# Desktop robot arm with camera and AI computer

**Who and why**
- Colleges and training labs that teach robot vision. They run a roomful of arms and repair them from their own budget.
- They need a five-axis arm with a gripper, a camera and its own computer.

**Targets**
- Picks objects off the desk up to 300 mm from its turning axis, over a half circle
- Lifts 200 g at full stretch and 500 g close to the base
- Grips objects up to 50 mm wide
- Returns to a taught point within 1 mm
- The camera sees the jaws and what lies between them
- At most 1.5 kg, since students carry it
- Parked upright, it takes at most 350 x 200 mm of desk, plugs and antennas included

**Use and safety**
- Dry classrooms with smooth desks; no clamps or drilling
- One button stops all drives. They stay off after a stop or a power cut until someone presses start.
- A college technician can replace any drive with hand tools, without soldering

**Must fit**
- Our 12 V, 60 W adapter with T-plug
- A 100 x 80 mm computer board: M2.5 holes on 86 x 58 mm, 2 x 20 header at 2.54 mm pitch, 5 V
- Later, in its place, a computer with holes on 58 x 49 mm

**Volume and money**
- 3,000 a year
- Build cost at most €260, computer included
- At most €25,000 for special tooling

**Our shop**
- We fold sheet metal and lay out circuit boards. We do not make gearboxes.
- Our press brake cannot fold a channel if both its legs are longer than its outside width.

## Design

## What the desk and the load ask

The shoulder axis sits 116.5 mm above the desk. An object held 15 mm up at 300 mm radius is √(300² + 101.5²) = 317 mm from it. Two links of 82.85 mm and 177 mm from wrist to grip point give 343 mm.

With 200 g held level at full stretch, the joints need:

- **Shoulder:** load 1.96 N × 0.343 m = 0.67 N m. Wrist and gripper, about 265 g at 235 mm, add 0.61, and the two links about 0.11. The total is 1.4 N m.
- **Elbow:** about 0.93 N m.
- **Wrist pitch:** about 0.52 N m.
- **Wrist roll:** about 0.05 N m with the load 20 mm off centre.
- **Base:** no gravity load, only acceleration.

We make no gearboxes, so the drives are bought closed. One serial bus servo serves all five axes: 1.47 N m at stall, and half of that, 0.74, taken as lasting. Shoulder and elbow can therefore hold 200 g level only for moments. Making the arm 15 mm longer would add 0.465 kg × 9.81 × 0.015 m = 0.07 N m and use up the stall torque, so the links stay short.

## Layout choices

| Choice | Alternative | Why it loses |
|---|---|---|
| A servo in every joint | Elbow and wrist servos at the base, with rods | Saves 0.048 kg × 9.81 × (0.094 + 0.177) m = 0.13 N m of 1.4, but adds two rod trains to buy and repair |
| Base axis on a wide ball bearing | The servo's shaft alone | 0.05 mm of play over the 27 mm case becomes 0.6 mm at the jaws, most of the 1 mm allowed |
| Folded sheet links | Moulded shells | Every link shape needs its own mould; sheet needs one forming die |
| Parallel jaws | Jaws on single pivots | On a 50 mm block, 70 mm jaws stand 42° to each other and touch at edges |
| Camera on the wrist | Camera on a mast at the base | One pixel of a 0.3 MP, 110° camera, about 0.14°, covers 0.3 mm at 122 mm, but 0.7 mm at 300 mm |

The electronics stand behind the arm, with the computer above the expansion board. One behind the other they would make the arm about 400 mm long, against 350 mm allowed.

## A turntable that finds its own centre

Servo 1 stands shaft up between four brass columns. A 50 x 65 x 7 bearing takes weight and tilt. Two rings clamp its outer race; a turned hub and a cap clamp the inner one. Spacers and spigot end 0.2 mm short, so the screws load the races.

Servo shaft and bearing must share one axis. The horn's 8 mm pilot centres the hub, and the hub's spigot centres the bearing. The outer race has 0.85 mm of room to the spacers, and its ring is tightened last.

## Links from 2 mm sheet

Each pitch servo lies in a folded cradle between the ears of a fork. One ear is screwed to the horn. The other rides on an idler disc that floats 0.5 mm each way, which takes up the width of a bent fork.

Two millimetres gives an M3 screw four turns of thread. The shoulder moment puts 1.4 N m / (2 × 10 mm) = 70 N on each screw. The cradles' end flanges are solid. A cross-shaped cut-out like the forks' would leave 7 mm of width midway between the screw rows, and half of about 1.2 N m over 7 × 2² / 6 = 4.7 mm³ would give about 130 MPa, two thirds of the sheet's yield strength. The weakest section of the solid flange runs through the screw row next to the bend. The whole 1.2 N m over 19 × 2² / 6 = 12.7 mm³ gives about 95 MPa there if the flange carries it alone, half of yield.

The shoulder fork is 38.5 mm high and 41 mm wide, so the brake can fold it. The long fork is 58 mm high at the same width and cannot be folded there. At 6,000 a year it gets a progressive die.

## The gripper

A 0.59 N m servo turns one toothed crank, which drives its partner 1:1 at 27 mm centres. Each crank forms a parallelogram with a finger and two guide links, and the jaws open to 60 mm. Holding 500 g at a friction of 0.5 takes 4.9 N a jaw, or 2 × 4.9 N × 0.031 m = 0.30 N m. That equals the torque taken as lasting.

Crank and guide stand only 8 mm apart sideways when the jaws are shut. A pivot error therefore shows 50 / 8, about six times, at the fingertip. So the pivots are reamed to a position of 0.05 mm and run on steel bushes.

The gripper hangs on the roll servo's horn without an outer bearing. The moment there is about 0.24 N m with 200 g and 0.53 N m with 500 g; whether the servo's own bearings take it for long is to be tested.

## Pieces

| Pieces | Material | Process and what it asks |
|---|---|---|
| Base plate, 3 mm | 5052-H32 | Laser, two tapped holes |
| Servo disc, clamp rings, cap | 5052-H32 | Laser, flat |
| Antenna and camera brackets, roll coupling | 5052-H32 | Laser, one bend |
| Shoulder fork, cradles, roll holder | 5052-H32 | Laser and brake; holes near bends drilled afterwards |
| Long forks, guide links | 5052-H32 | Progressive dies; guide links then reamed |
| Palm | 5052-H32 | Laser, pivots reamed in one jig |
| Turntable hub | 6061-T6 | Turned |
| Cranks | 6061-T6 | Laser, reamed, teeth milled |
| Fingers, 6 mm | 6061-T6 | Laser, reamed |
| Pivot bushes; pivot hubs | Stainless 303; brass | Turned |
| Finger sleeves | NBR | Moulded |
| Expansion board | FR4 | Own layout |

Servos, bearing, computer, camera, buttons, suction cups, posts and screws are bought.

## Power and leads

The expansion board makes 7.4 V on two 5 A rails for the servos, and 5.1 V for the computer. Holding 200 g level, with the base and gripper servos at their lasting torque, draws about 5.3 A, or 39 W. The computer's rail can add 15 W, and converter losses bring the total to about 60 W.

Plugs carry 2 A, so the shoulder servo is fed through both its ports. Servos 3 to 6 share a chain, and servo 1 has its own lead. The leads to elbow and wrist keep their slack in loops through the long forks' slots. The camera's lead is tied to the horn-side ears of these forks.

## Assembly and repair

Columns, servo 1, bearing and cap go onto the plate first. Upper arm, forearm and wrist are built separately and joined from the shoulder up. The gripper follows, then the electronics.

Every servo is held by screws and connected by plugs. The gripper's servo drops out below once its spline screw and four ear screws are undone. Servo 1 takes longest: four cap screws release the whole arm, then both rings, the bearing and the hub come off.

## Check against the brief

- **Reach 300 mm over a half circle:** met. The upper arm goes no lower than level; the object is then 240 mm from the elbow, and forearm and gripper give 260, or 247 with the jaws 50 mm apart. Base travel is 180°.
- **200 g at full stretch:** missed as a lasting load, with 1.4 N m at the shoulder and 0.93 at the elbow against 0.74. A short, slow lift just under the 1.47 N m stall torque is to be tested. Shoulder and elbow need a servo with well over 2 × 1.4 = 2.8 N m at stall, since heavier servos along the arm add to the 1.4; its seats, leads, current, weight and price have to be worked out. Blocked, it would put 2.8 N m on the 12.7 mm³ of a cradle's end flange, 220 MPa and past yield, so it also needs a torque limit, set to 2 N m: 160 MPa.
- **500 g close in:** to be tested, lift and grip alike. At 150 mm the shoulder needs about 1.2 N m, so short lifts only with the present servo.
- **50 mm objects:** met, 60 mm.
- **1 mm return:** missed as drawn; the servos' potentiometers are the only joint sensors. 1 mm at 317 mm is 0.18°, finer than these usually repeat, so all five axes need the stronger servo, with a 12-bit magnetic encoder, 0.5 mm a step at the shoulder. One step on each pitch axis makes 2π / 4096 × (317 + 240 + 177) mm = 1.1 mm, so the test must show that they settle closer; if they don't, the encoders must be finer.
- **Camera view:** met with the jaws level, 23° off the lens axis. Missed at a quarter turn of roll, where the upper finger or the palm's end blocks the line of sight. The camera bracket must move to the roll coupling and turn with the jaws; its seat there, its way past the gripper's lead and the slack of its own lead for the roll have to be worked out.
- **1.5 kg:** met as drawn, 1.27 kg; new servos and feet may add 0.23 kg together.
- **350 x 200 mm:** met as drawn, 304 x about 165 mm with the camera's lead and both buttons; the folded feet must stay within the limit too.
- **No clamps:** missed once the six suction cups leak. Stretched sideways, the arm pulls about 8 N on the far row; hold to be tested on real desks. Cups leak in time and the arm then tips over, so it needs swing-out feet that reach well past 1.4 N m / 14.4 N = 97 mm to either side and to the front. There they stand in the half circle that the arm picks from, so their places, height and pivots have to be worked out.
- **Stop and restart:** to be tested; a latch cuts both servo rails and only start sets it. With the power switch alone, a stop would shut down the computer too, and the drives would come back with the power. So the expansion board runs out to the plate's edge and carries a red 20 mm stop button and a green 12 mm start button, behind the arm and outside the half circle that it picks from. The servos have no brakes, so the arm sinks. Whether it can pinch a hand then is open and to be tested; if it can, shoulder and elbow need brakes.
- **Drive replacement:** met, with screws and plugs only.
- **12 V, 60 W:** to be tested; there is no margin with 200 g held level and the computer at full load. Lifting draws more, so the controller keeps the base still during such a lift and slows the arm to what the computer leaves, but never cuts its holding torque. The expansion board has an inlet for the T-plug.
- **Computers:** met; the expansion board has holes on 86 x 58 and on 58 x 49 mm, a 2 x 20 header at 2.54 mm and 5.1 V.
- **€260 and €25,000:** not costed. The parts, with the stronger servos and the feet, and the dies and the sleeves' mould must be priced before release. One servo type for five axes, one cradle used three times and folded sheet serve both limits.

Travel limits are in the controller only. Folded far back or down, the arm can hit the computer, the buttons or the plate. The controller must bar these poses too, and they have to be worked out before release.

The model that follows doesn't have the stronger servos, the camera on the roll coupling or the swing-out feet. I won't release it without all of them.

design.py (build123d, millimetres) builds the pieces and their assembly, and ends with product, the parts list, where each made piece names the folder of its shop programs. Its other words: bodies: what moves as one, the first standing still; joins: how the copies of a body hold; joints: a tree, each at 0 in the pose drawn; loops: pins that close a linkage; couples: gears, screws, belts and cables; cables: drawn only; order: each copy with the way it comes from, and how far; show: about six seconds of the product at work; stands: false if it is held, hung or bolted down; mounted: what a wall, door or bench holds; in_place: wound, tied or threaded where it sits; yearly: how many are made in a year; spec: the ratings, loads, sizes and flows of such a product; drives: what moves each axis; tools: tool points with their payload; tolerances: datums, sizes and fits that matter, by piece. Part 1 of 2:

FILE: design.py
"""Desktop vision robot arm: five bus-servo axes, a geared gripper, a wrist camera and its computer."""

from functools import cache
from math import acos, cos, degrees, pi, radians, sin, tan

from build123d import *


# ---------------------------------------------------------------- sizes
# Pose. Link frames have z along the link, x toward the cradle's back and y toward the horn.
SHOULDER, ELBOW, PITCH, OPENING = 52, -54.5, -89, 28
OPENING_MIN, OPENING_MAX = -0.5, 80  # jaws squeezed 1 mm past touching, and 60 apart

# Bracket sheet and holes
SHEET, BEND_R = 2, 2
KNEE = SHEET + BEND_R
CLEAR = {2: 2.4, 2.5: 2.9, 3: 3.4, 4: 4.5}
CLOSE = {2: 2.2, 3: 3.2}  # ISO 273 fine, where the screws locate a link
PITCH_OF = {2: 0.4, 2.5: 0.45, 3: 0.5, 4: 0.7}
BOLTS = [(x, y) for x in (-5, 5) for y in (-6, 6)]  # where one bracket is screwed to the next

# Base plate and feet
DECK, PLATE_T = 12, 3
PLATE_X, PLATE_W, PLATE_CORNER = (-57, 197), 120, (14, 16)
CUPS = [(x, y) for x in (-35, 35, 175) for y in (-45, 45)]
CUP_D, NUT_D, NUT_H = 41, 14, 7
TIE_SLOT = (26, 6)

# Bus servo: z is its output axis, x runs along the case
SERVO_L, SERVO_W, SERVO_H, SERVO_NOSE = 44.4, 23, 27, 11.2
SERVO_FACE = SERVO_H / 2
SERVO_HOLES = [(x, y) for x in (-9, 31) for y in (-9, 9)]
CHEEK_HOLES = [(x, y) for x, y in SERVO_HOLES if y > 0]
SERVO_MID = SERVO_L / 2 - SERVO_NOSE
PORT_X, PORT_Y, PORT_DEPTH = 15, 4.2, 2
PLUG, PLUG_NOSE, SOCKET = (4.5, 7.8, 6.85), (3.5, 6.9, 4.85), (4.5, 7.9, 6)  # JST PH, three pins at 2.0
PLUG_GRIP = 0.04
SPLINE_D, SPLINE_TEETH, SPLINE_TOP = 5.9, 25, 17.5  # 25T servo spline
COVER_SCREWS = [(x, y) for x in (-4.5, 26.5) for y in (-9, 9)]
HORN_D, HORN_T, HORN_FACE, HORN_PCD, HORN_HUB, HORN_LEAD = 20, 2.5, 18.5, 14.5, 15.2, 0.5
HORN_HOLES = [(HORN_PCD / 2 * x, HORN_PCD / 2 * y) for x, y in ((1, 0), (0, 1), (-1, 0), (0, -1))]
CENTRE_HOLE, SLIP = 8, 0.05
PILOT_H = 1.5  # of the horns whose load goes on along the shaft: turntable, wrist roll and gripper
STUB_D, STUB_END, STUB_THREAD = 6, 16.9, 6
IDLER_T, IDLER_FLOAT = 2, 0.5  # each way under its screw's head: pushed in, it lets the link into the fork, and then slides out to the ear
WAFER_HEAD, WAFER_L = (7, 1), 5

# Turntable, heights above the plate
# The bearing is centred by hub and horn on the servo's shaft, and then clamped; the spacers leave it 0.85 of room for that
COLUMNS = [(x, y) for x in (-25.5, 25.5) for y in (-25.5, 25.5)]
COLUMN_H, POST_AF = 32, 4.7
RING_D, RING_BORE, CAP_D = 80, 60, 55
BEARING_BORE, BEARING_D, BEARING_W = 50, 65, 7  # 6810
DISC_Z = COLUMN_H
RING_Z = DISC_Z + SHEET + COLUMN_H
CAP_Z = RING_Z + SHEET + BEARING_W
CAP_SCREWS = [(x, y) for x in (-16.5, 16.5) for y in (-14, 14)]
RACE_NIP = 0.2  # spacers and spigot end short, so that the screws clamp the races
RING_SPACER = BEARING_W - RACE_NIP
HUB_SPIGOT, HUB_H, HUB_POCKET, HUB_THREAD = BEARING_BORE - SLIP, SHEET + BEARING_W - RACE_NIP, 37, 5.5
HUB_CHAMFER = 0.5
SHOULDER_Z = 104.5

# Links
LINK = 82.85
BACK = 16.5
CRADLE_Z = (SERVO_MID - 24.5, SERVO_MID + 24.5)
CRADLE_FIT = 0.1  # a side, so that the servo slides in; its screws close this
CRADLE_Y = SERVO_FACE + CRADLE_FIT + SHEET
CHEEK_X, END_X, END_W, END_NECK = 8.5, -10, 25, 20
BACK_HOLES = [(z, y) for z in (-7, 7) for y in (-5, 5)]
FORK_W, FORK_Y = 22, HORN_FACE + SHEET
FORK_L = LINK - CRADLE_Z[1]
FORK_SLOT_X, FORK_SLOT_W, FORK_SLOT = 4.6, 5.4, (8, 37.5)
TIE_Z, TIE_W, TIE_T, USB_D = 52, 2.5, 1, 3.5  # the camera's lead is tied to the far ear of each long fork

# Wrist
HOLDER_Z = (CRADLE_Z[1], 74.5)
HOLDER_W, HOLDER_FOOT = 26.5, -34
DRIVER_HOLE = 6  # an M3 pan head passes on its driver
ROLL_Z = HOLDER_Z[1] - SHEET - SERVO_FACE
CAMERA_BOLTS = [(z, y) for z in (42.5, 67.5) for y in (-5, 5)]
MAST_Z, MAST_W, MAST_TOP = 33, 30, 64
CAMERA_X, CAMERA_BOARD, CAMERA_T, CAMERA_POST = 48, 28, 1.2, 10
CAMERA_HOLES = [(x, y) for x in (-12, 12) for y in (12, -12)]
CAMERA_PLUG = (10, -5)
LENS_SCREWS = [(0, -9), (0, 9)]

# Gripper: x across, y forward from the cranks' axes, z up from the palm's top face, which is the fingers' middle
PALM_Z = 107
COUPLING_W, COUPLING_DROP, COUPLING_L = 21, 11, 15
PALM_BOLTS = [(x, -19.5) for x in (-6, 6)]
PALM_SPACER = COUPLING_DROP - 2 * SHEET
MODULE, TEETH, BACKLASH, PRESSURE_ANGLE = 1.5, 18, 0.15, 20
CRANK_X = MODULE * TEETH / 2
CRANK_L, CRANK_R, EYE_R = 31, 13, 4.25
CRANK_EDGE = -3  # the arm's inner edge clears the guide link and its hub when the jaws are shut
GUIDE_AT = (-8, 18.5)  # guide pivot from crank pivot, on palm and finger alike
GUIDE_W, GUIDE_EYE = 5, 3.5
FINGER_T, FINGER_TIP, JAW_X, JAW_W, JAW_L = 6, 50, -9.5, 6, 17
JAW_TOE = 0.7  # degrees inward, so that the jaws still bear at their tips when the pivots' play is taken up
JAW = Pos(JAW_X, FINGER_TIP - JAW_L / 2) * Rot(0, 0, JAW_TOE) * Pos(0, JAW_L / 2)  # the finger's tip
FINGER_HOLE = tuple((JAW * Pos(0, -4)).position)[:2]
SLEEVE_L, SLEEVE_WALL, SLEEVE_END, SLEEVE_R, SLEEVE_GRIP = 16.5, 1.2, 1.5, 3, 0.25

# All seven pivots are 6 long: a steel bush, pressed into a reamed eye and clamped by its screw, runs in a finger or a brass hub
PIVOT_D, EYE_HOLE, RUNNING, PRESS, END_FLOAT, LEAD_IN = 6, 4.5, 0.03, 0.025, 0.1, 0.25
BUSH_D, BUSH_L, BUSH_BORE, BUSH_SPIGOT = PIVOT_D - RUNNING, FINGER_T + END_FLOAT, 3.1, 1.8
COLLAR_D, COLLAR_T = 7.5, 0.6
PIVOT_HUB_HOLE, PIVOT_HUB_D, PIVOT_HUB_L = 8, 9, BUSH_L - END_FLOAT / 2
LAYER = BUSH_L / 2  # underside of the cranks and the upper guide links
LOWER_LAYER = -LAYER - COLLAR_T
PIVOT_HUB_HEAD = PIVOT_HUB_L / 2

GRIP_SERVO_HOLES = [(x, y) for x in (-14, 34) for y in (-5, 5)]  # standard servo, 48 x 10
GRIP_COVER_SCREWS = [(x, y) for x in (-7, 27) for y in (-7, 7)]
GRIP_BOSS = 13  # the boss round the servo's shaft sits in a reamed bore of the palm, and so fixes the gears' centres
SPACER_H, EYELET_D, EYELET_T = 9, 7, 0.5  # eyelets in the servo's ears take the screws' clamp off the plastic
GRIP_EAR_Z, GRIP_EAR_T, GRIP_EAR_HOLE, GRIP_BOTTOM, GRIP_TOP = -SHEET - SPACER_H - EYELET_T, 2.5, 4.2, -42, -5.5

# Electronics, heights above the plate
PCB = 1.6
BOARD_X, BOARD_Y, BOARD_Z, BOARD_CORNER = (53, 181), (-45, 60), 12, 2
BOARD_HOLES = [(x, y) for x in (68.5, 154.5, 105.5) for y in (-29, 29)]
STACK_HOLES = BOARD_HOLES[:4]  # Jetson Nano carrier, 86 x 58; the middle pair is spare, for a Raspberry Pi
STACK_H = 19
CARRIER_Z = BOARD_Z + PCB + STACK_H
CARRIER_X, CARRIER_Y = (64.5, 164.5), (-46, 33)
MODULE_AT, MODULE_Z, MODULE_T, CHIP_H = (112, 10), 6.5, 1.2, 2.8
MODULE_SCREWS = [(x, 19.5) for x in (-32, 32)]
SINK_SCREWS = [(x, y) for x in (-18, 18) for y in (-17, 17)]
CARD_Z, CARD_T, CARD_SCREW = 2.5, 0.8, (0, 13)  # M.2 2230
SINK_L, SINK_W, SINK_H = 58, 40, 19
FAN, FAN_H, FAN_SEAT, SINK_TOP = 40, 10, 7, 3
FAN_HOLES = [(x, y) for x in (-16, 16) for y in (-16, 16)]
HEADER_PITCH, PIN, HEADER_BASE, IDC = 2.54, 0.64, 2.5, (6, 55, 9)  # 2 x 20 header
GPIO_AT, FAN_PLUG_AT = (159.5, 0), (142, -22)
USB_X, PORT_EDGE = (106, 123), -47.5
BUS_SOCKETS = [(57.5, -38 + 9.2 * i) for i in range(6)]
PWM_HEADERS = [(58.5, 15.8 + 6.2 * i) for i in range(3)]  # two ports each, all clear of the display's overhang
SIDE_SOCKETS = [(x, 47) for x in (80, 92, 104)]
RIBBON_AT, DISPLAY_AT, GAMEPAD_AT = (169, 0), (88, 38.5), (138, 37.5)
INLET_AT, SWITCH_AT = (173, -32), (174, -40.5)
STOP_AT, START_AT, STOP_CAP, START_CAP = (168, 53), (140, 53), 20, 12  # beside the computer, free from above
INLET_BLADES, GAMEPAD_BAYS = (3.5, -3), (-13, 0, 13)
BLADE, BLADE_SLOT, TAIL = (4, 1.6), (5.4, 2), 3  # the round-ended slot clears the corners of a T-plug blade by 0.15
SWITCH_PINS, SWITCH_HOLE = (0, -4.7, 4.7), 1.6
MAST_X, MAST_H, MAST_FOOT, AERIAL_Y, AERIAL_Z = 208, 36, 183, 18, 27
AERIAL_BOLTS = [(190, y) for y in (-20, 20)]
SMA_D = 6.35  # RP-SMA, 1/4-36

LOW = (Align.CENTER, Align.CENTER, Align.MIN)
HIGH = (Align.CENTER, Align.CENTER, Align.MAX)


# ---------------------------------------------------------------- shared features
def plane(origin, x, z):
    return Plane(origin=origin, x_dir=x, z_dir=z)


def bend(centre, first, second, width):
    """A right-angle bend of the sheet about centre, between two outward directions."""
    with BuildPart() as p:
        with BuildSketch(plane(centre, first, Vector(first).cross(Vector(second)))):
            Circle(KNEE)
            Circle(BEND_R, mode=Mode.SUBTRACT)
            Rectangle(KNEE, KNEE, align=Align.MIN, mode=Mode.INTERSECT)
        extrude(amount=width / 2, both=True)
    return p.part


def panel(x0, x1, y0, y1, r0=0, r1=0):
    """A rectangle, its corners rounded by r0 at x0 and by r1 at x1."""
    with BuildSketch() as s:
        with Locations(((x0 + x1) / 2, (y0 + y1) / 2)):
            Rectangle(x1 - x0, y1 - y0)
        for side, r in ((0, r0), (-1, r1)):
            if r:
                fillet(s.vertices().group_by(Axis.X)[side], r)
    return s.sketch


def cross(length, height, eye=0):
    """The four-pointed cut-out of the brackets, its long arm along x."""
    with BuildSketch() as s:
        SlotOverall(length, 3.2)
        SlotOverall(height, 3.2, rotation=90)
        if eye:
            Circle(eye / 2)
        fillet(s.vertices().sort_by_distance((0, 0, 0))[: 8 if eye else 4], 1 if eye else min(2.5, height / 2 - 3.3))
    return s.sketch


def holes(points, d):
    with BuildSketch() as s:
        with Locations(*points):
            Circle(d / 2)
    return s.sketch


def joint_face(hole):
    """Cut-outs of a face that is screwed to the next bracket."""
    with BuildSketch() as s:
        add(cross(18, 13), rotation=90)
        add(holes(BOLTS, hole))
    return s.sketch


def horn_face():
    return holes(HORN_HOLES, CLOSE[2]) + holes([(0, 0)], CENTRE_HOLE)


def polar(r, angle):
    return (r * cos(radians(angle)), r * sin(radians(angle)))


# ---------------------------------------------------------------- base
def make_base_plate():
    (x0, x1), y, (dx, dy) = PLATE_X, PLATE_W / 2, PLATE_CORNER
    half = [(x0, dy - y), (x0 + dx, -y), (x1 - dx, -y), (x1, dy - y)]
    with BuildPart() as p:
        with BuildSketch() as s:
            Polygon(*half, *[(x, -v) for x, v in reversed(half)], align=None)
            fillet(s.vertices(), 8)
            add(panel(-10.5, 45, -10.5, 10.5, 1.5, 1.5), mode=Mode.SUBTRACT)
            with Locations((0, -23), (0, 23)):
                SlotOverall(*TIE_SLOT, mode=Mode.SUBTRACT)
            for points, d in ((CUPS, CLEAR[4]), (COLUMNS, CLEAR[3]), (BOARD_HOLES, 3), (AERIAL_BOLTS, 3)):
                add(holes(points, d), mode=Mode.SUBTRACT)
        extrude(amount=-PLATE_T)
    return p.part


def make_antenna_bracket():
    heel = MAST_X - KNEE
    with BuildPart() as p:
        with BuildSketch():
            add(panel(MAST_FOOT, heel, -33, 33, 4))
            add(holes(AERIAL_BOLTS, CLEAR[3]), mode=Mode.SUBTRACT)
        extrude(amount=SHEET)
        add(bend((heel, 0, KNEE), (1, 0, 0), (0, 0, -1), 66))
        with BuildSketch(Plane.YZ.offset(MAST_X)) as s:
            Polygon((-33, KNEE), (33, KNEE), (33, 9), (26, MAST_H), (-26, MAST_H), (-33, 9), align=None)
            fillet(s.vertices().group_by(Axis.Y)[-1], 6)
            add(holes([(-AERIAL_Y, AERIAL_Z), (AERIAL_Y, AERIAL_Z)], 6.6), mode=Mode.SUBTRACT)
        extrude(amount=-SHEET)
    return p.part


def make_servo_disc():
    with BuildPart() as p:
        with BuildSketch():
            Circle(RING_D / 2)
            with BuildSketch(mode=Mode.SUBTRACT):  # room for the servo's stub, pad and plugs
                add(panel(-5.5, 28, -7.5, 7.5, 4, 2))
                add(panel(PORT_X - 4, PORT_X + 4, -9.5, 9.5, 1, 1))
            with Locations((0, -21), (0, 21)):
                SlotOverall(*TIE_SLOT, mode=Mode.SUBTRACT)
            add(holes(COLUMNS, CLEAR[3]) + holes(SERVO_HOLES, CLEAR[2]), mode=Mode.SUBTRACT)
        extrude(amount=SHEET)
    return p.part


def make_clamp_ring():
    with BuildPart() as p:
        with BuildSketch():
            Circle(RING_D / 2)
            Circle(RING_BORE / 2, mode=Mode.SUBTRACT)
            add(holes(COLUMNS, CLEAR[3]), mode=Mode.SUBTRACT)
        extrude(amount=SHEET)
    return p.part


def make_turntable_hub():
    """Lower turntable disc on the horn's pilot; its spigot centres the bearing and ends just under the cap"""
    with BuildPart() as p:
        Cylinder(CAP_D / 2, SHEET, align=LOW)
        Cylinder(HUB_SPIGOT / 2, HUB_H, align=LOW)
        chamfer(p.edges().group_by(Axis.Z)[-1], HUB_CHAMFER)
        with Locations((0, 0, SHEET)):
            Cylinder(HUB_POCKET / 2, HUB_H, align=LOW, mode=Mode.SUBTRACT)
        extrude(horn_face() + holes(CAP_SCREWS, 1.6), amount=HUB_H, mode=Mode.SUBTRACT)
        extrude(Pos(0, 0, HUB_H) * holes(CAP_SCREWS, 2), amount=-HUB_THREAD, mode=Mode.SUBTRACT)
    return p.part


def make_turntable_cap():
    with BuildPart() as p:
        with BuildSketch():
            Circle(CAP_D / 2)
            add(holes(CAP_SCREWS, CLOSE[2]) + holes(BOLTS, CLOSE[3]), mode=Mode.SUBTRACT)
        extrude(amount=SHEET)
    return p.part


# ---------------------------------------------------------------- links
def fork(length, slotted):
    """A U that stands on z = 0 and carries a servo between its ears."""
    flat = FORK_Y - KNEE
    with BuildPart() as p:
        with BuildSketch():
            Rectangle(FORK_W, 2 * flat)
            add(joint_face(CLOSE[3]), mode=Mode.SUBTRACT)
        extrude(amount=SHEET)
        with BuildSketch(Plane.XZ.offset(HORN_FACE)):
            add(panel(-FORK_W / 2, FORK_W / 2, KNEE, length))
            with Locations((0, length)):
                Circle(FORK_W / 2)
                add(horn_face(), mode=Mode.SUBTRACT)
            if slotted:
                with Locations(*[(x, sum(FORK_SLOT) / 2) for x in (-FORK_SLOT_X, FORK_SLOT_X)]):
                    SlotOverall(FORK_SLOT[1] - FORK_SLOT[0], FORK_SLOT_W, rotation=90, mode=Mode.SUBTRACT)
        ear = extrude(amount=SHEET)
        mirror(ear, about=Plane.XZ)
        for side in (-1, 1):
            add(bend((0, side * flat, KNEE), (0, side, 0), (0, 0, -1), FORK_W))
    return p.part


def make_shoulder_fork():
    return fork(SHOULDER_Z - CAP_Z - SHEET, slotted=False)


def make_long_fork():
    return fork(FORK_L, slotted=True)


def end_flange(hole):
    """The flange of a cradle that faces along the link."""
    with BuildSketch() as s:
        add(panel(END_X, BACK - KNEE - 1.5, -END_W / 2, END_W / 2, 3, 1))
        add(panel(0, BACK - KNEE, -END_NECK / 2, END_NECK / 2))
        add(holes(BOLTS, hole), mode=Mode.SUBTRACT)  # no cut-out: this flange carries the link's whole moment
    return s.sketch


def make_servo_cradle():
    (z0, z1), root, flat = CRADLE_Z, BACK - KNEE, CRADLE_Y - KNEE
    ears = [(x, z) for z, x in CHEEK_HOLES]
    with BuildPart() as p:
        with BuildSketch(plane((BACK, 0, SERVO_MID), (0, 0, 1), (1, 0, 0))):
            Rectangle(z1 - z0 - 1, 2 * flat)
            with GridLocations(z1 - z0, 0, 2, 1):
                Rectangle(2 * KNEE, END_NECK + 2.4, mode=Mode.SUBTRACT)
            add(cross(24, 14, CENTRE_HOLE) + holes(BACK_HOLES, 2.5), mode=Mode.SUBTRACT)
        extrude(amount=-SHEET)
        with BuildSketch(Plane.XZ.offset(CRADLE_Y - SHEET)):
            add(panel(CHEEK_X, root, z0 + 0.5, z1 - 0.5))
            for (x, z), end in zip(ears, (z0 + 0.5, z1 - 0.5)):
                add(panel(x - 3.5, root, *sorted((end, z + (3 if z < 0 else -3))), 2.5))
            add(holes(ears, CLEAR[2]), mode=Mode.SUBTRACT)
        cheek = extrude(amount=SHEET)
        mirror(cheek, about=Plane.XZ)
        for side, z in ((-1, z0), (1, z1)):
            add(bend((root, side * flat, SERVO_MID), (1, 0, 0), (0, side, 0), z1 - z0 - 1))
            add(bend((root, 0, z - side * KNEE), (1, 0, 0), (0, 0, side), END_NECK))
            extrude(Pos(0, 0, z) * end_flange(3), amount=SHEET, dir=(0, 0, -side))
    return p.part


def make_roll_holder():
    (z0, z1), root, flat = HOLDER_Z, BACK - KNEE, SERVO_FACE - BEND_R
    mid, neck, relief = (z0 + z1) / 2, 19, 2
    with BuildPart() as p:
        with BuildSketch(plane((BACK, 0, 0), (0, 0, 1), (1, 0, 0))):
            add(panel(z0 + KNEE, z1 - KNEE, -HOLDER_W / 2, HOLDER_W / 2))
            with Locations((mid, 0)):
                with GridLocations(0, 2 * (flat + 5), 1, 2):
                    Rectangle(neck + 2 * relief, 10, mode=Mode.SUBTRACT)
                with GridLocations(neck + relief, 2 * flat, 2, 2):
                    Circle(relief / 2, mode=Mode.SUBTRACT)
            add(holes(CAMERA_BOLTS, 3), mode=Mode.SUBTRACT)
        extrude(amount=-SHEET)
        with BuildSketch(Plane.XZ.offset(SERVO_FACE)):
            with Locations((5.5, mid)):
                RectangleRounded(13, 33, 3.5)
                add(cross(22, 9.5), rotation=90, mode=Mode.SUBTRACT)
            add(panel(root - 1, root, mid - neck / 2, mid + neck / 2))
        cheek = extrude(amount=SHEET)
        mirror(cheek, about=Plane.XZ)
        with BuildSketch(Plane.XY.offset(z0)):
            add(panel(END_X, root, -HOLDER_W / 2, HOLDER_W / 2, 3))
            add(joint_face(CLOSE[3]), mode=Mode.SUBTRACT)
        with BuildSketch(Plane.XY.offset(z1 - SHEET)):
            add(panel(HOLDER_FOOT, root, -HOLDER_W / 2, HOLDER_W / 2, 3))
            add(panel(-28.5, 0, -7.5, 7.5, 2), mode=Mode.SUBTRACT)
            Circle(9, mode=Mode.SUBTRACT)
            add(holes(BOLTS, DRIVER_HOLE), mode=Mode.SUBTRACT)  # the screws' way to the rear flange
            add(holes([(-x, y) for x, y in SERVO_HOLES], CLOSE[2]), mode=Mode.SUBTRACT)
        extrude(amount=SHEET)
        for side, z in ((-1, z0), (1, z1)):
            add(bend((root, side * flat, mid), (1, 0, 0), (0, side, 0), neck))
            add(bend((root, 0, z - side * KNEE), (1, 0, 0), (0, 0, side), HOLDER_W))
    return p.part


def make_camera_bracket():
    with BuildPart() as p:
        with BuildSketch(plane((BACK, 0, 0), (0, 0, 1), (1, 0, 0))):
            add(panel(MAST_Z + KNEE, HOLDER_Z[1] - 1.5, -MAST_W / 2, MAST_W / 2, 0, 4))
            add(holes(CAMERA_BOLTS, CLOSE[3]), mode=Mode.SUBTRACT)
        with BuildSketch(Plane.XY.offset(MAST_Z)):
            add(panel(BACK + KNEE, MAST_TOP, -MAST_W / 2, MAST_W / 2, 0, 4))
            with Locations((CAMERA_X, 0)):
                Circle(7.5, mode=Mode.SUBTRACT)
                add(holes(CAMERA_HOLES, 2.2), mode=Mode.SUBTRACT)
        extrude(amount=SHEET)
        add(bend((BACK + KNEE, 0, MAST_Z + KNEE), (-1, 0, 0), (0, 0, -1), MAST_W))
    return p.part


# ---------------------------------------------------------------- gripper
def make_roll_coupling():
    face = ROLL_Z + HORN_FACE - PALM_Z
    with BuildPart() as p:
        with BuildSketch(plane((0, face, 0), (0, 0, 1), (0, 1, 0))):
            add(panel(KNEE - COUPLING_DROP, COUPLING_DROP, -COUPLING_W / 2, COUPLING_W / 2, 0, 4))
            add(horn_face(), rotation=45, mode=Mode.SUBTRACT)
        with BuildSketch(Plane.XY.offset(-COUPLING_DROP)):
            add(panel(face + KNEE, face + COUPLING_L, -COUPLING_W / 2, COUPLING_W / 2, 0, 3), rotation=90)
            add(holes(PALM_BOLTS, 3), mode=Mode.SUBTRACT)
        extrude(amount=SHEET)
        add(bend((0, face + KNEE, KNEE - COUPLING_DROP), (0, -1, 0), (0, 0, -1), COUPLING_W))
    return p.part


GUIDE_PIVOTS = [(side * (CRANK_X + GUIDE_AT[0]), GUIDE_AT[1]) for side in (1, -1)]
PALM_POSTS = [(CRANK_X - x, y) for x, y in GRIP_SERVO_HOLES]
PALM_BORES = [((CRANK_X, 0), GRIP_BOSS), ((-CRANK_X, 0), EYE_HOLE), *[(at, PIVOT_HUB_HOLE) for at in GUIDE_PIVOTS]]


def make_palm():
    nose = GUIDE_AT[1] + 5.5
    outline = [(-10.5, -24), (10.5, -24), (10.5, -17), (20, -13.5), (25, -9.5), (32, -9.5), (32, 9.5), (25, 9.5), (20, 13.5),
               (11, 15), (11, nose), (-11, nose), (-11, 15), (-17, 9.5), (-25, 9.5), (-25, -9.5), (-17, -9.5), (-10.5, -17)]
    with BuildPart() as p:
        with BuildSketch() as s:
            Polygon(*outline, align=None)
            fillet(s.vertices(), 3)
            add(holes([(0, 11.5), (0, -12)], 4) + holes(PALM_BOLTS + PALM_POSTS, CLEAR[3]), mode=Mode.SUBTRACT)
            for at, d in PALM_BORES:
                add(holes([at], d), mode=Mode.SUBTRACT)
        extrude(amount=-SHEET)
    return p.part


def flank_angle(r):
    """Half the angle that an involute tooth fills at radius r."""
    involute = lambda a: tan(a) - a
    base = CRANK_X * cos(radians(PRESSURE_ANGLE))
    half = pi / 2 / TEETH - BACKLASH / 4 / CRANK_X
    return degrees(half + involute(radians(PRESSURE_ANGLE)) - involute(acos(base / max(r, base))))


def tooth_gap():
    """One gap between two teeth, on +x, with a round root."""
    radii = (CRANK_X * cos(radians(PRESSURE_ANGLE)), CRANK_X + MODULE / 3, CRANK_X + MODULE)
    with BuildSketch() as s:
        with BuildLine():
            flank = ThreePointArc(*[polar(r, 180 / TEETH - flank_angle(r)) for r in radii])
            mouth = Line(flank @ 1, flank @ 1 + (flank % 1) * 1.5)
            foot = Line(flank @ 0, flank @ 0 - (flank % 0) * 0.25)
            mirror(about=Plane.XZ)
            TangentArc(foot @ 1, ((foot @ 1).X, -(foot @ 1).Y), tangent=foot % 1)
            Line(mouth @ 1, ((mouth @ 1).X, -(mouth @ 1).Y))
        make_face()
    return s.sketch


def gap_angles(phase):
    """Where the gaps of a crank lie; the two cranks differ by half a tooth."""
    return [140 + phase + i * 360 / TEETH for i in range(8)]


def crank_blank(phase):
    """Disc, sector and arm; the arm points along +y and the sector faces -x."""
    first, *_, last = gap_angles(phase)
    with BuildSketch() as s:
        Circle(CRANK_X + MODULE)
        Polygon((0, 0), polar(40, first), polar(40, (first + last) / 2), polar(40, last), align=None, mode=Mode.INTERSECT)
        Circle(CRANK_R)
        Polygon((CRANK_EDGE, 0), (7, 0), (EYE_R, CRANK_L), (CRANK_EDGE, CRANK_L), align=None)
        with Locations((0, CRANK_L)):
            Circle(EYE_R)
            Circle(EYE_HOLE / 2, mode=Mode.SUBTRACT)
    return s.sketch


def crank(phase, centre):
    with BuildPart() as p:
        with BuildSketch():
            add(crank_blank(phase))
            for angle in gap_angles(phase):
                add(tooth_gap(), rotation=angle, mode=Mode.SUBTRACT)
            add(centre, mode=Mode.SUBTRACT)
        extrude(amount=SHEET)
    return p.part


DRIVE_PHASE, IDLE_PHASE = 0, 180 / TEETH


def idle_centre():
    return holes([(0, 0)], PIVOT_HUB_HOLE) + holes(HORN_HOLES[1::2], CLOSE[2])


def make_drive_crank():
    return crank(DRIVE_PHASE, horn_face())


def make_idle_crank():
    return crank(IDLE_PHASE, idle_centre())


def make_guide_link(eye=EYE_HOLE):
    ends = [(0, 0), (0, CRANK_L)]
    with BuildPart() as p:
        with BuildSketch() as s:
            add(panel(-GUIDE_W / 2, GUIDE_W / 2, 0, CRANK_L) + holes(ends, 2 * GUIDE_EYE))
            fillet([v for v in s.vertices() if abs(abs(v.X) - GUIDE_W / 2) < 0.01], 3)
            add(holes(ends, eye), mode=Mode.SUBTRACT)
        extrude(amount=SHEET)
    return p.part


def make_finger():
    (gx, gy), half = GUIDE_AT, JAW_W / 2
    jaw = [tuple((JAW * Pos(x, y)).position)[:2] for x, y in ((half, -JAW_L), (half, -half), (-half, -half), (-half, -JAW_L), (1 - half, -JAW_L - 2))]
    with BuildPart() as p:
        with BuildSketch():
            Polygon((-3.8, -1.9), (3.8, 1.9), (gx + 4, 23), *jaw, (gx - 2.5, gy), (gx - 3, gy - 3), align=None)
            add(holes([(0, 0), GUIDE_AT], 2 * EYE_R) + JAW * holes([(0, -half)], JAW_W))
            add(holes([(0, 0), GUIDE_AT], PIVOT_D) + holes([FINGER_HOLE], 2.5), mode=Mode.SUBTRACT)
        extrude(amount=FINGER_T / 2, both=True)
    return p.part


def sleeve_skin():
    side = JAW_W + 2 * SLEEVE_WALL
    with BuildPart() as p:
        with BuildSketch():
            RectangleRounded(side, side, SLEEVE_R)
        extrude(amount=SLEEVE_L)
        fillet(p.edges().group_by(Axis.Z)[-1], SLEEVE_R - 0.1)
    return p.part


def sleeve_room():
    """Smaller than the finger's tip, so that the sleeve is stretched over it."""
    width, depth = JAW_W - 2 * SLEEVE_GRIP, SLEEVE_L - SLEEVE_END
    with BuildPart() as p:
        Box(width, width, depth, align=LOW)
        fillet(p.edges().filter_by(Axis.Y).group_by(Axis.Z)[-1], 2.5)
    return p.part


def make_finger_sleeve():
    with BuildPart() as p:
        add(sleeve_skin())
        add(sleeve_room(), mode=Mode.SUBTRACT)
    return p.part


def tube(outer, bore, length):
    with BuildPart() as p:
        Cylinder(outer / 2, length, align=LOW)
        Cylinder(bore / 2, length, align=LOW, mode=Mode.SUBTRACT)
    return p.part


def stepped(bore, steps):
    """A turned sleeve that stands on z = 0: steps are (diameter, length, chamfer below, chamfer above)."""
    outline, z = [], 0
    for d, length, below, above in steps:
        outline += [(d / 2 - below, z), (d / 2, z + below), (d / 2, z + length - above), (d / 2 - above, z + length)]
        z += length
    with BuildPart() as p:
        with BuildSketch(Plane.XZ):
            Polygon((bore / 2, 0), *dict.fromkeys(outline), (bore / 2, z), align=None)
        revolve()
    return p.part


def make_pivot_bush():
    """Slip-fit spigot, collar, journal and press-fit spigot"""
    return stepped(BUSH_BORE, [(EYE_HOLE - SLIP, BUSH_SPIGOT, LEAD_IN, 0), (COLLAR_D, COLLAR_T, 0, 0), (BUSH_D, BUSH_L, 0, LEAD_IN),
                               (EYE_HOLE + PRESS, BUSH_SPIGOT, 0, LEAD_IN)])


def make_pivot_hub():
    """Pressed into the palm or the idle crank up to its head"""
    return stepped(PIVOT_D, [(PIVOT_HUB_D, PIVOT_HUB_HEAD, LEAD_IN, 0), (PIVOT_HUB_HOLE + PRESS, PIVOT_HUB_L - PIVOT_HUB_HEAD, 0, LEAD_IN)])


# ---------------------------------------------------------------- expansion board
def make_expansion_board():
    with BuildPart() as p:
        with BuildSketch():
            add(panel(*BOARD_X, *BOARD_Y, BOARD_CORNER, BOARD_CORNER))
            add(holes(BOARD_HOLES, 2.7) + Pos(*SWITCH_AT) * holes([(x, 0) for x in SWITCH_PINS], SWITCH_HOLE), mode=Mode.SUBTRACT)
            with Locations(INLET_AT):
                with Locations(Pos(INLET_BLADES[0], 0) * Rot(0, 0, 90), Pos(INLET_BLADES[1], 0)):
                    SlotOverall(*BLADE_SLOT, mode=Mode.SUBTRACT)
        extrude(amount=PCB)
    return p.part


# ---------------------------------------------------------------- bought: fasteners and posts
PAN_HEAD = {2: (4, 1.6), 2.5: (5, 2.1), 3: (5.6, 2.4)}


@cache
def make_screw(d, length):
    """ISO 7045 pan head."""
    head, height = PAN_HEAD[d]
    with BuildPart() as p:
        Cylinder(head / 2, height, align=LOW)
        fillet(p.edges().sort_by(Axis.Z)[-1], height * 0.55)
        Cylinder(d / 2, length, align=HIGH)
        with Locations(Pos(0, 0, height), Pos(0, 0, height) * Rot(0, 0, 90)):
            Box(d * 0.9, d * 0.22, height / 2, align=HIGH, mode=Mode.SUBTRACT)
    return p.part


def recess(size):
    """The cross in a screw's head."""
    with BuildSketch() as s:
        Rectangle(size, size / 4)
        Rectangle(size / 4, size)
    return s.sketch


def make_wafer_screw(d, length, head, height):
    with BuildPart() as p:
        Cylinder(head / 2, height, align=LOW)
        fillet(p.edges().sort_by(Axis.Z)[-1], height / 2)
        Cylinder(d / 2, length, align=HIGH)
        extrude(Pos(0, 0, height) * recess(d), amount=-0.7 * height, mode=Mode.SUBTRACT)
    return p.part


def make_eyelet():
    with BuildPart() as p:
        Cylinder(EYELET_D / 2, EYELET_T, align=LOW)
        Cylinder((GRIP_EAR_HOLE + PLUG_GRIP) / 2, GRIP_EAR_T, align=HIGH)
        extrude(holes([(0, 0)], CLOSE[3]), amount=GRIP_EAR_T, both=True, mode=Mode.SUBTRACT)
    return p.part


def hexagon(af):
    with BuildSketch() as s:
        RegularPolygon(af / 2, 6, major_radius=False)
    return s.sketch


def make_nut(af, d, height, collar=0):
    with BuildPart() as p:
        extrude(hexagon(af), amount=height)
        if collar:
            with Locations((0, 0, height)):
                Cone(2.6, 2.2, collar, align=LOW)
        Cylinder(d / 2, height + collar, align=LOW, mode=Mode.SUBTRACT)
    return p.part


def make_post(d, length, stud=0):
    """Hexagon standoff, tapped at both ends, or with a stud below."""
    with BuildPart() as p:
        extrude(hexagon(POST_AF if d > 2 else 3), amount=length)
        depth = min(7, length - 1.5) if stud else min(7, length / 2)
        with Locations((0, 0, length)):
            Cylinder(d / 2, depth, align=HIGH, mode=Mode.SUBTRACT)
        if stud:
            Cylinder(d / 2, stud, align=HIGH)
        else:
            Cylinder(d / 2, depth, align=LOW, mode=Mode.SUBTRACT)
    return p.part


def make_cable_tie():
    """Round the rib between a fork's slots and the camera's lead, its head inside the fork."""
    rib = FORK_SLOT_X - FORK_SLOT_W / 2
    with BuildPart() as p:
        with BuildSketch():
            add(panel(HORN_FACE - TIE_T, FORK_Y + USB_D + TIE_T, -rib - TIE_T, rib + TIE_T, TIE_T / 2, USB_D / 2 + TIE_T), rotation=90)
            add(panel(HORN_FACE, FORK_Y + USB_D, -rib, rib, 0, USB_D / 2), rotation=90, mode=Mode.SUBTRACT)
        extrude(amount=TIE_W / 2, both=True)
        with Locations((0, HORN_FACE - 2.25, 0)):
            Box(4.5, 3.5, 4.5)
    return p.part


def make_suction_cup():
    """With its moulded-in steel stud, as one piece"""
    top = DECK - PLATE_T
    with BuildPart() as p:
        with BuildSketch(Plane.XZ):
            with BuildLine():
                Polyline((7, 6.5), (7, top), (2, top), (2, DECK + NUT_H), (0, DECK + NUT_H), (0, 4))
                RadiusArc((0, 4), (CUP_D / 2 - 1.5, 0), 60)
                Polyline((CUP_D / 2 - 1.5, 0), (CUP_D / 2, 0), (CUP_D / 2, 0.7))
                RadiusArc((CUP_D / 2, 0.7), (7, 6.5), -45)
            make_face()
        revolve()
    return p.part


def make_thumb_nut():
    with BuildPart() as p:
        Cylinder(4.5, NUT_H, align=LOW)
        with BuildSketch(Plane.XY.offset(3)):
            Circle(NUT_D / 2)
            with PolarLocations(NUT_D / 2 + 1, 8):
                Circle(1.6, mode=Mode.SUBTRACT)
        extrude(amount=NUT_H - 3)
        Cylinder(2, NUT_H, align=LOW, mode=Mode.SUBTRACT)
    return p.part


def make_bearing_inner():
    with BuildPart() as p:
        add(tube(CAP_D, BEARING_BORE, BEARING_W))
        chamfer(p.edges().filter_by(GeomType.CIRCLE).group_by(SortBy.RADIUS)[0], 0.3)
    return p.part


def make_bearing_outer():
    """Outer race with its shields; the balls are left out"""
    with BuildPart() as p:
        add(tube(BEARING_D, RING_BORE, BEARING_W))
        with Locations((0, 0, 0.4)):
            add(tube(RING_BORE + 1, CAP_D + 0.1, BEARING_W - 0.8))
    return p.part


# ---------------------------------------------------------------- bought: servos
def spline():
    step = 180 / SPLINE_TEETH
    with BuildSketch() as s:
        Polygon(*[polar(SPLINE_D / 2 - 0.25 * (i % 2), i * step) for i in range(2 * SPLINE_TEETH)], align=None)
    return s.sketch


def make_servo_case():
    """Bought closed: motor, four spur stages, potentiometer and driver lie inside"""
    with BuildPart() as p:
        with BuildSketch():
            add(panel(-SERVO_NOSE, SERVO_L - SERVO_NOSE, -SERVO_W / 2, SERVO_W / 2, 1.5, 1.5))
        extrude(amount=SERVO_FACE, both=True)
        chamfer(p.edges().filter_by(Plane.XY), 0.4)
        with BuildSketch(Plane.XY.offset(-8), Plane.XY.offset(5)):  # seams of the two covers
            add(panel(-20, 40, -20, 20))
            add(panel(0.2 - SERVO_NOSE, SERVO_L - SERVO_NOSE - 0.2, 0.2 - SERVO_W / 2, SERVO_W / 2 - 0.2, 1.3, 1.3), mode=Mode.SUBTRACT)
        extrude(amount=0.3, mode=Mode.SUBTRACT)
        with BuildSketch(Plane.XY.offset(SERVO_FACE)):  # pad over the gears
            Circle(6.5)
            add(panel(0, 27.5, -7, 7, 2, 3))
        extrude(amount=1.2)
        with BuildSketch(Plane.XY.offset(-SERVO_FACE)):
            add(panel(PORT_X + 3.5, 27.5, -7, 7, 0, 3))
        extrude(amount=-1.2)
        with Locations((0, 0, -SERVO_FACE)):
            Cylinder(STUB_D / 2, STUB_END - SERVO_FACE, align=HIGH)
        with Locations((0, 0, -STUB_END)):
            Cylinder(1.5, STUB_THREAD, align=LOW, mode=Mode.SUBTRACT)
        with BuildSketch(Plane.XY.offset(SERVO_FACE)):  # sunk heads of the cover's screws
            add(holes(COVER_SCREWS, 3.6) - holes(COVER_SCREWS, 3))
            with Locations(*COVER_SCREWS):
                add(recess(1.8))
        extrude(amount=-0.8, mode=Mode.SUBTRACT)
        with Locations(*[(PORT_X, y, -SERVO_FACE) for y in (-PORT_Y, PORT_Y)]):
            Box(PLUG_NOSE[0] - PLUG_GRIP, PLUG_NOSE[1], PORT_DEPTH, align=LOW, mode=Mode.SUBTRACT)
        for side in (-1, 1):
            extrude(Pos(0, 0, side * SERVO_FACE) * holes(SERVO_HOLES, 2), amount=5, dir=(0, 0, -side), mode=Mode.SUBTRACT)
        with Locations((0, 0, 4)):
            Cylinder(3.03, HORN_HUB, align=LOW, mode=Mode.SUBTRACT)
    return p.part


def make_servo_output():
    with BuildPart() as p:
        with Locations((0, 0, 4.05)):
            Cylinder(3, HORN_HUB - 4.05, align=LOW)
        extrude(Pos(0, 0, HORN_HUB) * spline(), amount=SPLINE_TOP - HORN_HUB)
        with Locations((0, 0, SPLINE_TOP)):
            Cylinder(1.5, 7, align=HIGH, mode=Mode.SUBTRACT)
    return p.part


def horn_disc(thickness, hub_d, hub_z):
    with BuildPart() as p:
        with Locations((0, 0, HORN_FACE)):
            Cylinder(HORN_D / 2, thickness, align=HIGH)
            chamfer(p.edges().sort_by(Axis.Z)[-1], HORN_LEAD)
            Cylinder(hub_d / 2, HORN_FACE - hub_z, align=HIGH)
        extrude(holes(HORN_HOLES, 2), amount=HORN_FACE, mode=Mode.SUBTRACT)
    return p.part


def make_horn():
    with BuildPart() as p:
        add(horn_disc(HORN_T, 9, HORN_HUB))
        extrude(spline(), amount=SPLINE_TOP, mode=Mode.SUBTRACT)
        Cylinder(1.6, HORN_FACE, align=LOW, mode=Mode.SUBTRACT)
    return p.part


def make_pilot_horn():
    with BuildPart() as p:
        add(make_horn())
        with Locations((0, 0, HORN_FACE)):
            add(stepped(6, [(CENTRE_HOLE - SLIP, PILOT_H, 0, 0.3)]))
    return p.part


def make_idler():
    with BuildPart() as p:
        add(horn_disc(IDLER_T, 10.5, SERVO_FACE + IDLER_FLOAT))
        Cylinder(STUB_D / 2 + SLIP, HORN_FACE, align=LOW, mode=Mode.SUBTRACT)
        with Locations((0, 0, STUB_END - IDLER_FLOAT)):
            Cylinder(WAFER_HEAD[0] / 2 + 0.3, HORN_FACE, align=LOW, mode=Mode.SUBTRACT)
    return p.part


def make_gripper_servo_case():
    boss = LAYER - HORN_FACE + HORN_HUB - 0.3
    with BuildPart() as p:
        with BuildSketch(Plane.XY.offset(GRIP_BOTTOM)):
            add(panel(-10, 30, -10, 10, 1.2, 1.2))
        extrude(amount=GRIP_TOP - GRIP_BOTTOM)
        chamfer(p.edges().group_by(Axis.Z)[0], 0.8)
        with BuildSketch(Plane.XY.offset(GRIP_BOTTOM + 4), Plane.XY.offset(-18)):  # seams of the two covers
            add(panel(-20, 40, -20, 20))
            add(panel(-9.8, 29.8, -9.8, 9.8, 1, 1), mode=Mode.SUBTRACT)
        extrude(amount=0.3, mode=Mode.SUBTRACT)
        with BuildSketch(Plane.XY.offset(GRIP_EAR_Z)):
            add(panel(-17.5, 37.5, -9.5, 9.5, 2, 2))
            add(holes(GRIP_SERVO_HOLES, GRIP_EAR_HOLE), mode=Mode.SUBTRACT)
        extrude(amount=-GRIP_EAR_T)
        with Locations((0, 0, GRIP_TOP)):
            Cylinder((GRIP_BOSS - SLIP) / 2, boss - GRIP_TOP, align=LOW)
        chamfer(p.edges().group_by(Axis.Z)[-1], 0.3)
        with Locations((-10, 0, GRIP_BOTTOM + 2.5)):  # lead outlet
            Box(2, 7, 3)
        with Locations((30, 0, GRIP_BOTTOM + 2.5)):  # the same window at the other end, blind
            Box(2, 6, 2, mode=Mode.SUBTRACT)
        with BuildSketch(Plane.XY.offset(GRIP_BOTTOM)):
            add(holes(GRIP_COVER_SCREWS, 3.8))
        extrude(amount=1, mode=Mode.SUBTRACT)
        extrude(Pos(0, 0, GRIP_BOTTOM) * holes(GRIP_COVER_SCREWS, 2), amount=8, mode=Mode.SUBTRACT)
        with Locations((0, 0, LAYER - HORN_FACE + 4)):
            Cylinder(3.03, HORN_HUB, align=LOW, mode=Mode.SUBTRACT)
    return p.part


def make_plug():
    with BuildPart() as p:
        Box(*PLUG_NOSE, align=LOW)
        with Locations((0, 0, PLUG_NOSE[2])):
            Box(PLUG[0], PLUG[1], PLUG[2] - PLUG_NOSE[2], align=LOW)
        with Locations(*[(0, y, PLUG[2]) for y in (-2, 0, 2)]):
            Box(1.6, 1.5, 1.5, align=HIGH, mode=Mode.SUBTRACT)
    return p.part


# ---------------------------------------------------------------- bought: camera, antennas, computer
def make_camera_board():
    with BuildPart() as p:
        with BuildSketch():
            RectangleRounded(CAMERA_BOARD, CAMERA_BOARD, 1)
            add(holes(CAMERA_HOLES + LENS_SCREWS, 2.2), mode=Mode.SUBTRACT)
        extrude(amount=CAMERA_T)
        with Locations((-4, 1, 0)):
            Box(7, 7, 1, align=HIGH)
        with Locations(*[(x, y, CAMERA_T) for x in (-10.5, 10.5) for y in (-6, -2, 2, 6)]):  # chip parts beside the lens
            Box(3, 1.6, 0.9, align=LOW)
    return p.part


def make_camera_lens():
    """M12 x 0.5 lens in its ribbed holder."""
    with BuildPart() as p:
        Box(14, 14, 3, align=LOW)
        with BuildSketch():
            SlotOverall(22, 4, rotation=90)
            add(holes(LENS_SCREWS, 2), mode=Mode.SUBTRACT)
        extrude(amount=4)
        with BuildSketch():
            Circle(6.8)
            with PolarLocations(6.8, 16):
                Rectangle(1, 1, mode=Mode.SUBTRACT)
        extrude(amount=11)
        with BuildSketch(Plane.XZ):
            Polygon((0, 0), (6, 0), (6, 13), (7, 13), (7, 18.5), (6.5, 19), (5.5, 19), (3.5, 17.8), (0, 18.3), align=None)
        revolve()
    return p.part


def make_block(length, width, height):
    with BuildPart() as p:
        Box(length, width, height, align=LOW)
        chamfer(p.edges().group_by(Axis.Z)[-1], 0.4)
    return p.part


def make_antenna_socket():
    with BuildPart() as p:
        extrude(hexagon(8), amount=-2)
        Cylinder(SMA_D / 2, 11, align=LOW)
        Cylinder(1.5, 7, align=HIGH)
    return p.part


def make_antenna():
    """Screwed on along z, its whip folded toward x; its hinge is drawn solid"""
    with BuildPart() as p:
        with BuildSketch():
            Circle(4.8)
            with PolarLocations(4.8, 14):
                Rectangle(0.6, 0.7, mode=Mode.SUBTRACT)
        extrude(amount=8)
        Cylinder(4.4, 20, align=LOW)
        with Locations((0, 0, 19)):
            Box(7, 4.5, 10, align=LOW)
        with BuildSketch(Plane.XZ.shift_origin((0, 0, 30))):
            with BuildLine():
                Polyline((83, 0), (-5, 0), (-5, 3.8), (-4, 4.7), (12, 4.7), (79.2, 3.8))
                RadiusArc((79.2, 3.8), (83, 0), 3.8)
            make_face()
            with Locations((74, 4.1), (76, 4.1)):  # rings under the tip
                Rectangle(0.5, 1.2, mode=Mode.SUBTRACT)
        revolve(axis=Axis((0, 0, 30), (1, 0, 0)))
        with Locations((0, 0, 30)):  # hinge rivet
            Cylinder(1.5, 9.8, rotation=(90, 0, 0))
        Cylinder(SMA_D / 2, 5, align=LOW, mode=Mode.SUBTRACT)
    return p.part


def header_pins(side=PIN):
    with BuildSketch() as s:
        with GridLocations(HEADER_PITCH, HEADER_PITCH, 2, 20):
            Rectangle(side, side)
    return s.sketch


def make_ribbon_header():
    with BuildPart() as p:
        Box(2 * HEADER_PITCH, 20 * HEADER_PITCH, HEADER_BASE, align=LOW)
        extrude(header_pins(), amount=HEADER_BASE + 6)
    return p.part


def make_ribbon_plug():
    with BuildPart() as p:
        Box(*IDC, align=LOW)
        with Locations((0, 0, IDC[2])):
            Box(IDC[0] - 2, IDC[1] - 4, 0.8, align=HIGH, mode=Mode.SUBTRACT)
        extrude(header_pins(PIN - PLUG_GRIP), amount=6.2, mode=Mode.SUBTRACT)
    return p.part


def make_ribbon():
    lift = PCB + HEADER_BASE + IDC[2] - 1.5
    top, bottom = (GPIO_AT[0] + IDC[0] / 2, CARRIER_Z + lift), (RIBBON_AT[0] + IDC[0] / 2, BOARD_Z + lift)
    with BuildPart() as p:
        with BuildSketch(Plane.XZ):
            with BuildLine():
                FilletPolyline(top, (165.5, top[1]), (174, 59), (185, 54), (176.5, 34), (176.5, bottom[1]), bottom, radius=[3, 6, 6, 15, 3])
            trace(line_width=0.9)
        extrude(amount=10 * HEADER_PITCH, both=True)
    return p.part

def make_carrier():
    """Carrier board, its top face at z = 0, with the large sockets only"""
    x, y = MODULE_AT
    with BuildPart() as p:
        with BuildSketch():
            add(panel(*CARRIER_X, *CARRIER_Y, 2, 2))
            add(holes(STACK_HOLES, 2.75), mode=Mode.SUBTRACT)
        extrude(amount=-PCB)
        extrude(panel(x - 37, x + 37, y - 28, y - 22.5), amount=MODULE_Z + 2.5)  # module socket
        extrude(Pos(x, y) * (holes(MODULE_SCREWS, 4.5) - holes(MODULE_SCREWS, 2.5)), amount=MODULE_Z)
        extrude(panel(x - 11, x + 11, y - 19, y - 15), amount=4)  # wireless card's socket
        extrude(Pos(x, y) * holes([CARD_SCREW], 5), amount=CARD_Z)
        extrude(Pos(x, y) * holes([CARD_SCREW], 2), amount=CARD_Z, both=True, mode=Mode.SUBTRACT)
        extrude(panel(66, 70.5, -22, -1) + panel(66, 70.5, 2, 23), amount=5.5)  # camera sockets
        extrude(holes([(114, -24)], 6.3), amount=6)  # capacitor and coils behind the ports
        extrude(panel(84, 89, -27, -22) + panel(98, 102, -26, -22) + panel(122, 127, -27, -22), amount=2.5)
        extrude(panel(65.5, 74.5, PORT_EDGE, -33.5), amount=11)  # barrel jack
        with BuildSketch(plane((70, PORT_EDGE, 6.5), (1, 0, 0), (0, 1, 0))):
            Circle(3.2)
            Circle(1, mode=Mode.SUBTRACT)
        extrude(amount=9, mode=Mode.SUBTRACT)
        with Locations(GPIO_AT):
            add(make_ribbon_header())
        extrude(Pos(*FAN_PLUG_AT) * Rot(0, 0, 90) * four_pins(), amount=8)
    return p.part


def make_fan_plug():
    with BuildPart() as p:
        add(make_block(4.5, 4 * HEADER_PITCH, 14))
        extrude(four_pins(PIN - PLUG_GRIP), amount=8.2, mode=Mode.SUBTRACT)
    return p.part


def make_port(width, depth, height, mouths):
    """A socket's metal shell; its mouths (width, height, middle) face -y."""
    with BuildPart() as p:
        extrude(panel(-width / 2, width / 2, 0, depth), amount=height)
        for w, h, z in mouths:
            with Locations((0, 0, z)):
                Box(w, 1.1 * depth, h - PLUG_GRIP, mode=Mode.SUBTRACT)
    return p.part


USB_SHELL, USB_MOUTHS, USB_TONGUE = (14.5, 17, 15.6), [(12.2, 4.8, 3.6), (12.2, 4.8, 12)], (11, 1.8)  # USB A


def make_usb_port():
    _, depth, height = USB_SHELL
    with BuildPart() as p:
        add(make_port(*USB_SHELL, USB_MOUTHS))
        for _, _, z in USB_MOUTHS:
            extrude(Pos(0, 0, z) * panel(-USB_TONGUE[0] / 2, USB_TONGUE[0] / 2, 1, depth), amount=USB_TONGUE[1])
        with BuildSketch(Plane.XY.offset(height)):  # the shell's spring fingers
            for x in (-3.2, 3.2):
                add(panel(x - 1.6, x + 1.6, 2, 10) - panel(x - 1, x + 1, 2.6, 10))
        extrude(amount=-0.5, mode=Mode.SUBTRACT)
    return p.part


def make_usb_plug():
    w, h, _ = USB_MOUTHS[0]
    with BuildPart() as p:
        with BuildSketch(Plane.XZ):
            Rectangle(w, h)
        extrude(amount=9, both=True)
        with Locations((0, 5, USB_TONGUE[1] / 2)):
            Box(USB_TONGUE[0] + 0.2, 9, USB_TONGUE[1] + 0.2, mode=Mode.SUBTRACT)
        with BuildSketch(Plane.XZ.offset(2)):
            RectangleRounded(16, 8, 2)
        extrude(amount=17)
        with BuildSketch(Plane.XZ.offset(19)):
            RectangleRounded(16, 8, 2)
        with BuildSketch(Plane.XZ.offset(24)):
            RectangleRounded(8, 7, 2)
        loft()
        with BuildSketch(Plane.XZ.offset(24)):
            Circle(3)
        extrude(amount=6)
    return p.part


def make_computer_module():
    with BuildPart() as p:
        Box(69.6, 45, MODULE_T, align=LOW)
        Box(28, 28, CHIP_H, align=LOW)
        extrude(holes(SINK_SCREWS, 4.5), amount=CHIP_H)
        extrude(holes(SINK_SCREWS, 2.2) + holes(MODULE_SCREWS, 2.75), amount=CHIP_H, mode=Mode.SUBTRACT)
    return p.part


def make_wireless_card():
    with BuildPart() as p:
        Box(22, 30, CARD_T, align=LOW)
        extrude(panel(-10, 10, -11, 8), amount=2.2)
        extrude(holes([CARD_SCREW], 2.2), amount=CARD_T, mode=Mode.SUBTRACT)
    return p.part


def make_heat_sink():
    y, h = SINK_W / 2, SINK_H
    fins = [[(1.8, 2), (2.5, h - 0.6)], [(5.3, 2), (8, h - 0.6)], [(8.8, 2), (13, h - 1), (y - 0.6, h - 1)],
            [(12, 2), (15, h - 6.5), (y - 0.6, h - 6.5)], [(15, 2), (16.6, h - 11.5), (y - 0.6, h - 11.5)]]
    with BuildPart() as p:
        with BuildSketch(Plane.YZ):
            add(panel(0, y, 0, 3))
            for fin in fins:
                with BuildLine():
                    Polyline(*fin)
                    offset(amount=0.6, closed=True)
                make_face()
            add(panel(12.5, y, h - SINK_TOP, h))
            mirror(about=Plane.YZ)
        extrude(amount=SINK_L / 2, both=True)
        extrude(Pos(0, 0, h) * holes(FAN_HOLES, 3), amount=-4.5, mode=Mode.SUBTRACT)
        extrude(holes(SINK_SCREWS, 2), amount=3, mode=Mode.SUBTRACT)
    return p.part


def make_fan():
    """Frame and rotor as one piece"""
    with BuildPart() as p:
        with BuildSketch():
            RectangleRounded(FAN, FAN, 3)
            Circle(FAN / 2 - 1, mode=Mode.SUBTRACT)
            add(holes(FAN_HOLES, CLEAR[3]), mode=Mode.SUBTRACT)
        extrude(amount=FAN_H)
        extrude(Pos(0, 0, FAN_H) * holes(FAN_HOLES, 6), amount=FAN_SEAT - FAN_H, mode=Mode.SUBTRACT)
        with BuildSketch():
            Rectangle(FAN - 1, 2.5)
            Rectangle(2.5, FAN - 1)
        extrude(amount=1.2)
        Cylinder(11, FAN_H - 0.3, align=LOW)
        with PolarLocations(14.2, 9):
            with Locations((0, 0, 5.6)):
                Box(7.4, 8, 0.7, rotation=(40, 0, 0))
    return p.part


# ---------------------------------------------------------------- bought: connectors of the expansion board
def make_socket(pins):
    """JST PH top-entry socket, its pins along y."""
    more = 2 * (pins - 3)
    with BuildPart() as p:
        Box(SOCKET[0], SOCKET[1] + more, SOCKET[2], align=LOW)
        with Locations((0, 0, SOCKET[2])):
            Box(PLUG_NOSE[0] - PLUG_GRIP, PLUG_NOSE[1] + more, PLUG_NOSE[2], align=HIGH, mode=Mode.SUBTRACT)
    return p.part


def make_gamepad_socket():
    with BuildPart() as p:
        Box(56, 8, 11, align=LOW)
        with Locations(*[(x, 0, 11) for x in GAMEPAD_BAYS]):
            Box(12, 5.5, 7, align=HIGH, mode=Mode.SUBTRACT)
    return p.part


def make_inlet():
    """T-plug; its two blades stand square to each other and run on through the board."""
    with BuildPart() as p:
        Box(13, 7.5, 8, align=LOW)
        with Locations(Pos(INLET_BLADES[0], 0, -TAIL) * Rot(0, 0, 90), Pos(INLET_BLADES[1], 0, -TAIL)):
            Box(*BLADE, TAIL + 15.5, align=LOW)
    return p.part


def make_power_switch():
    """SS-12D10, switched on; body and slider are one piece"""
    with BuildPart() as p:
        Box(12.7, 6.7, 6.5, align=LOW)
        with Locations((-2, 0, 0)):
            Box(3.5, 3.5, 11.5, align=LOW)
        with Locations(*[(x, 0) for x in SWITCH_PINS]):
            Box(0.6, 1.2, TAIL, align=HIGH)
    return p.part


def make_button(cap):
    """Pushbutton, released; body and cap are one piece"""
    with BuildPart() as p:
        Box(12, 12, 7, align=LOW)
        Cylinder(3, 10, align=LOW)
        with Locations((0, 0, 9)):
            Cylinder(cap / 2, 4, align=LOW)
        fillet(p.edges().sort_by(Axis.Z)[-1], 1)
    return p.part


def four_pins(side=PIN):
    with BuildSketch() as s:
        with GridLocations(0, HEADER_PITCH, 1, 4):
            Rectangle(side, side)
    return s.sketch


def make_display_socket():
    with BuildPart() as p:
        Box(HEADER_PITCH, 4 * HEADER_PITCH, 8.5, align=LOW)
        extrude(Pos(0, 0, 2) * four_pins(PIN - PLUG_GRIP), amount=6.5, mode=Mode.SUBTRACT)
    return p.part


def make_display():
    with BuildPart() as p:
        extrude(four_pins(), amount=-6)
        Box(HEADER_PITCH, 4 * HEADER_PITCH, HEADER_BASE, align=LOW)
        extrude(Pos(0, 0, HEADER_BASE) * panel(-36, 2, -6, 6), amount=1.2)
    return p.part


# ---------------------------------------------------------------- places
FLIP = Rot(180, 0, 0)
BASE = Pos(0, 0, DECK)
POST = Pos(0, 0, DECK + SHOULDER_Z)
UPPER = POST * Rot(0, SHOULDER, 0)
FORE = UPPER * Pos(0, 0, LINK) * Rot(0, ELBOW, 0)
WRIST = FORE * Pos(0, 0, LINK) * Rot(0, PITCH, 0)
LINKS = [UPPER, FORE, WRIST]
HAND = WRIST * plane((0, 0, PALM_Z), (0, 1, 0), (1, 0, 0)).location
ACROSS = plane((0, 0, 0), (0, 0, 1), (0, 1, 0)).location
CAMERA = WRIST * Pos(CAMERA_X, 0, MAST_Z + SHEET)
LENS = CAMERA * Pos(0, 0, CAMERA_POST + CAMERA_T)
HOLDER_TOP = WRIST * plane((BACK + SHEET, 0, 0), (0, 0, 1), (1, 0, 0)).location

SERVOS = [BASE * Pos(0, 0, DISC_Z + SHEET + SERVO_FACE), *[link * ACROSS for link in LINKS], WRIST * Pos(0, 0, ROLL_Z) * Rot(0, 0, 180)]
GRIP_SERVO = HAND * Pos(CRANK_X, 0, 0) * Rot(0, 0, 180)
JAW_SIDES = [HAND, HAND * Rot(0, 180, 0)]  # driven side, idle side
CRANKS = [side * Pos(CRANK_X, 0, 0) * Rot(0, 0, -OPENING) for side in JAW_SIDES]
GUIDES = [side * Pos(*GUIDE_PIVOTS[0], 0) * Rot(0, 0, -OPENING) for side in JAW_SIDES]
FINGERS = [arm * Pos(0, CRANK_L, 0) * Rot(0, 0, OPENING) for arm in CRANKS]
OUTPUTS = [SERVOS[0], POST * ACROSS, *[link * Pos(0, 0, LINK) * ACROSS for link in LINKS[:2]], SERVOS[4] * Rot(0, 0, 45),
           CRANKS[0] * Pos(0, 0, LAYER - HORN_FACE)]
IDLERS = [horn * FLIP for horn in OUTPUTS[1:4]]
PORTS = [servo * Pos(PORT_X, y, PORT_DEPTH - SERVO_FACE) * Rot(0, 180, 0) for servo in SERVOS for y in (PORT_Y, -PORT_Y)]
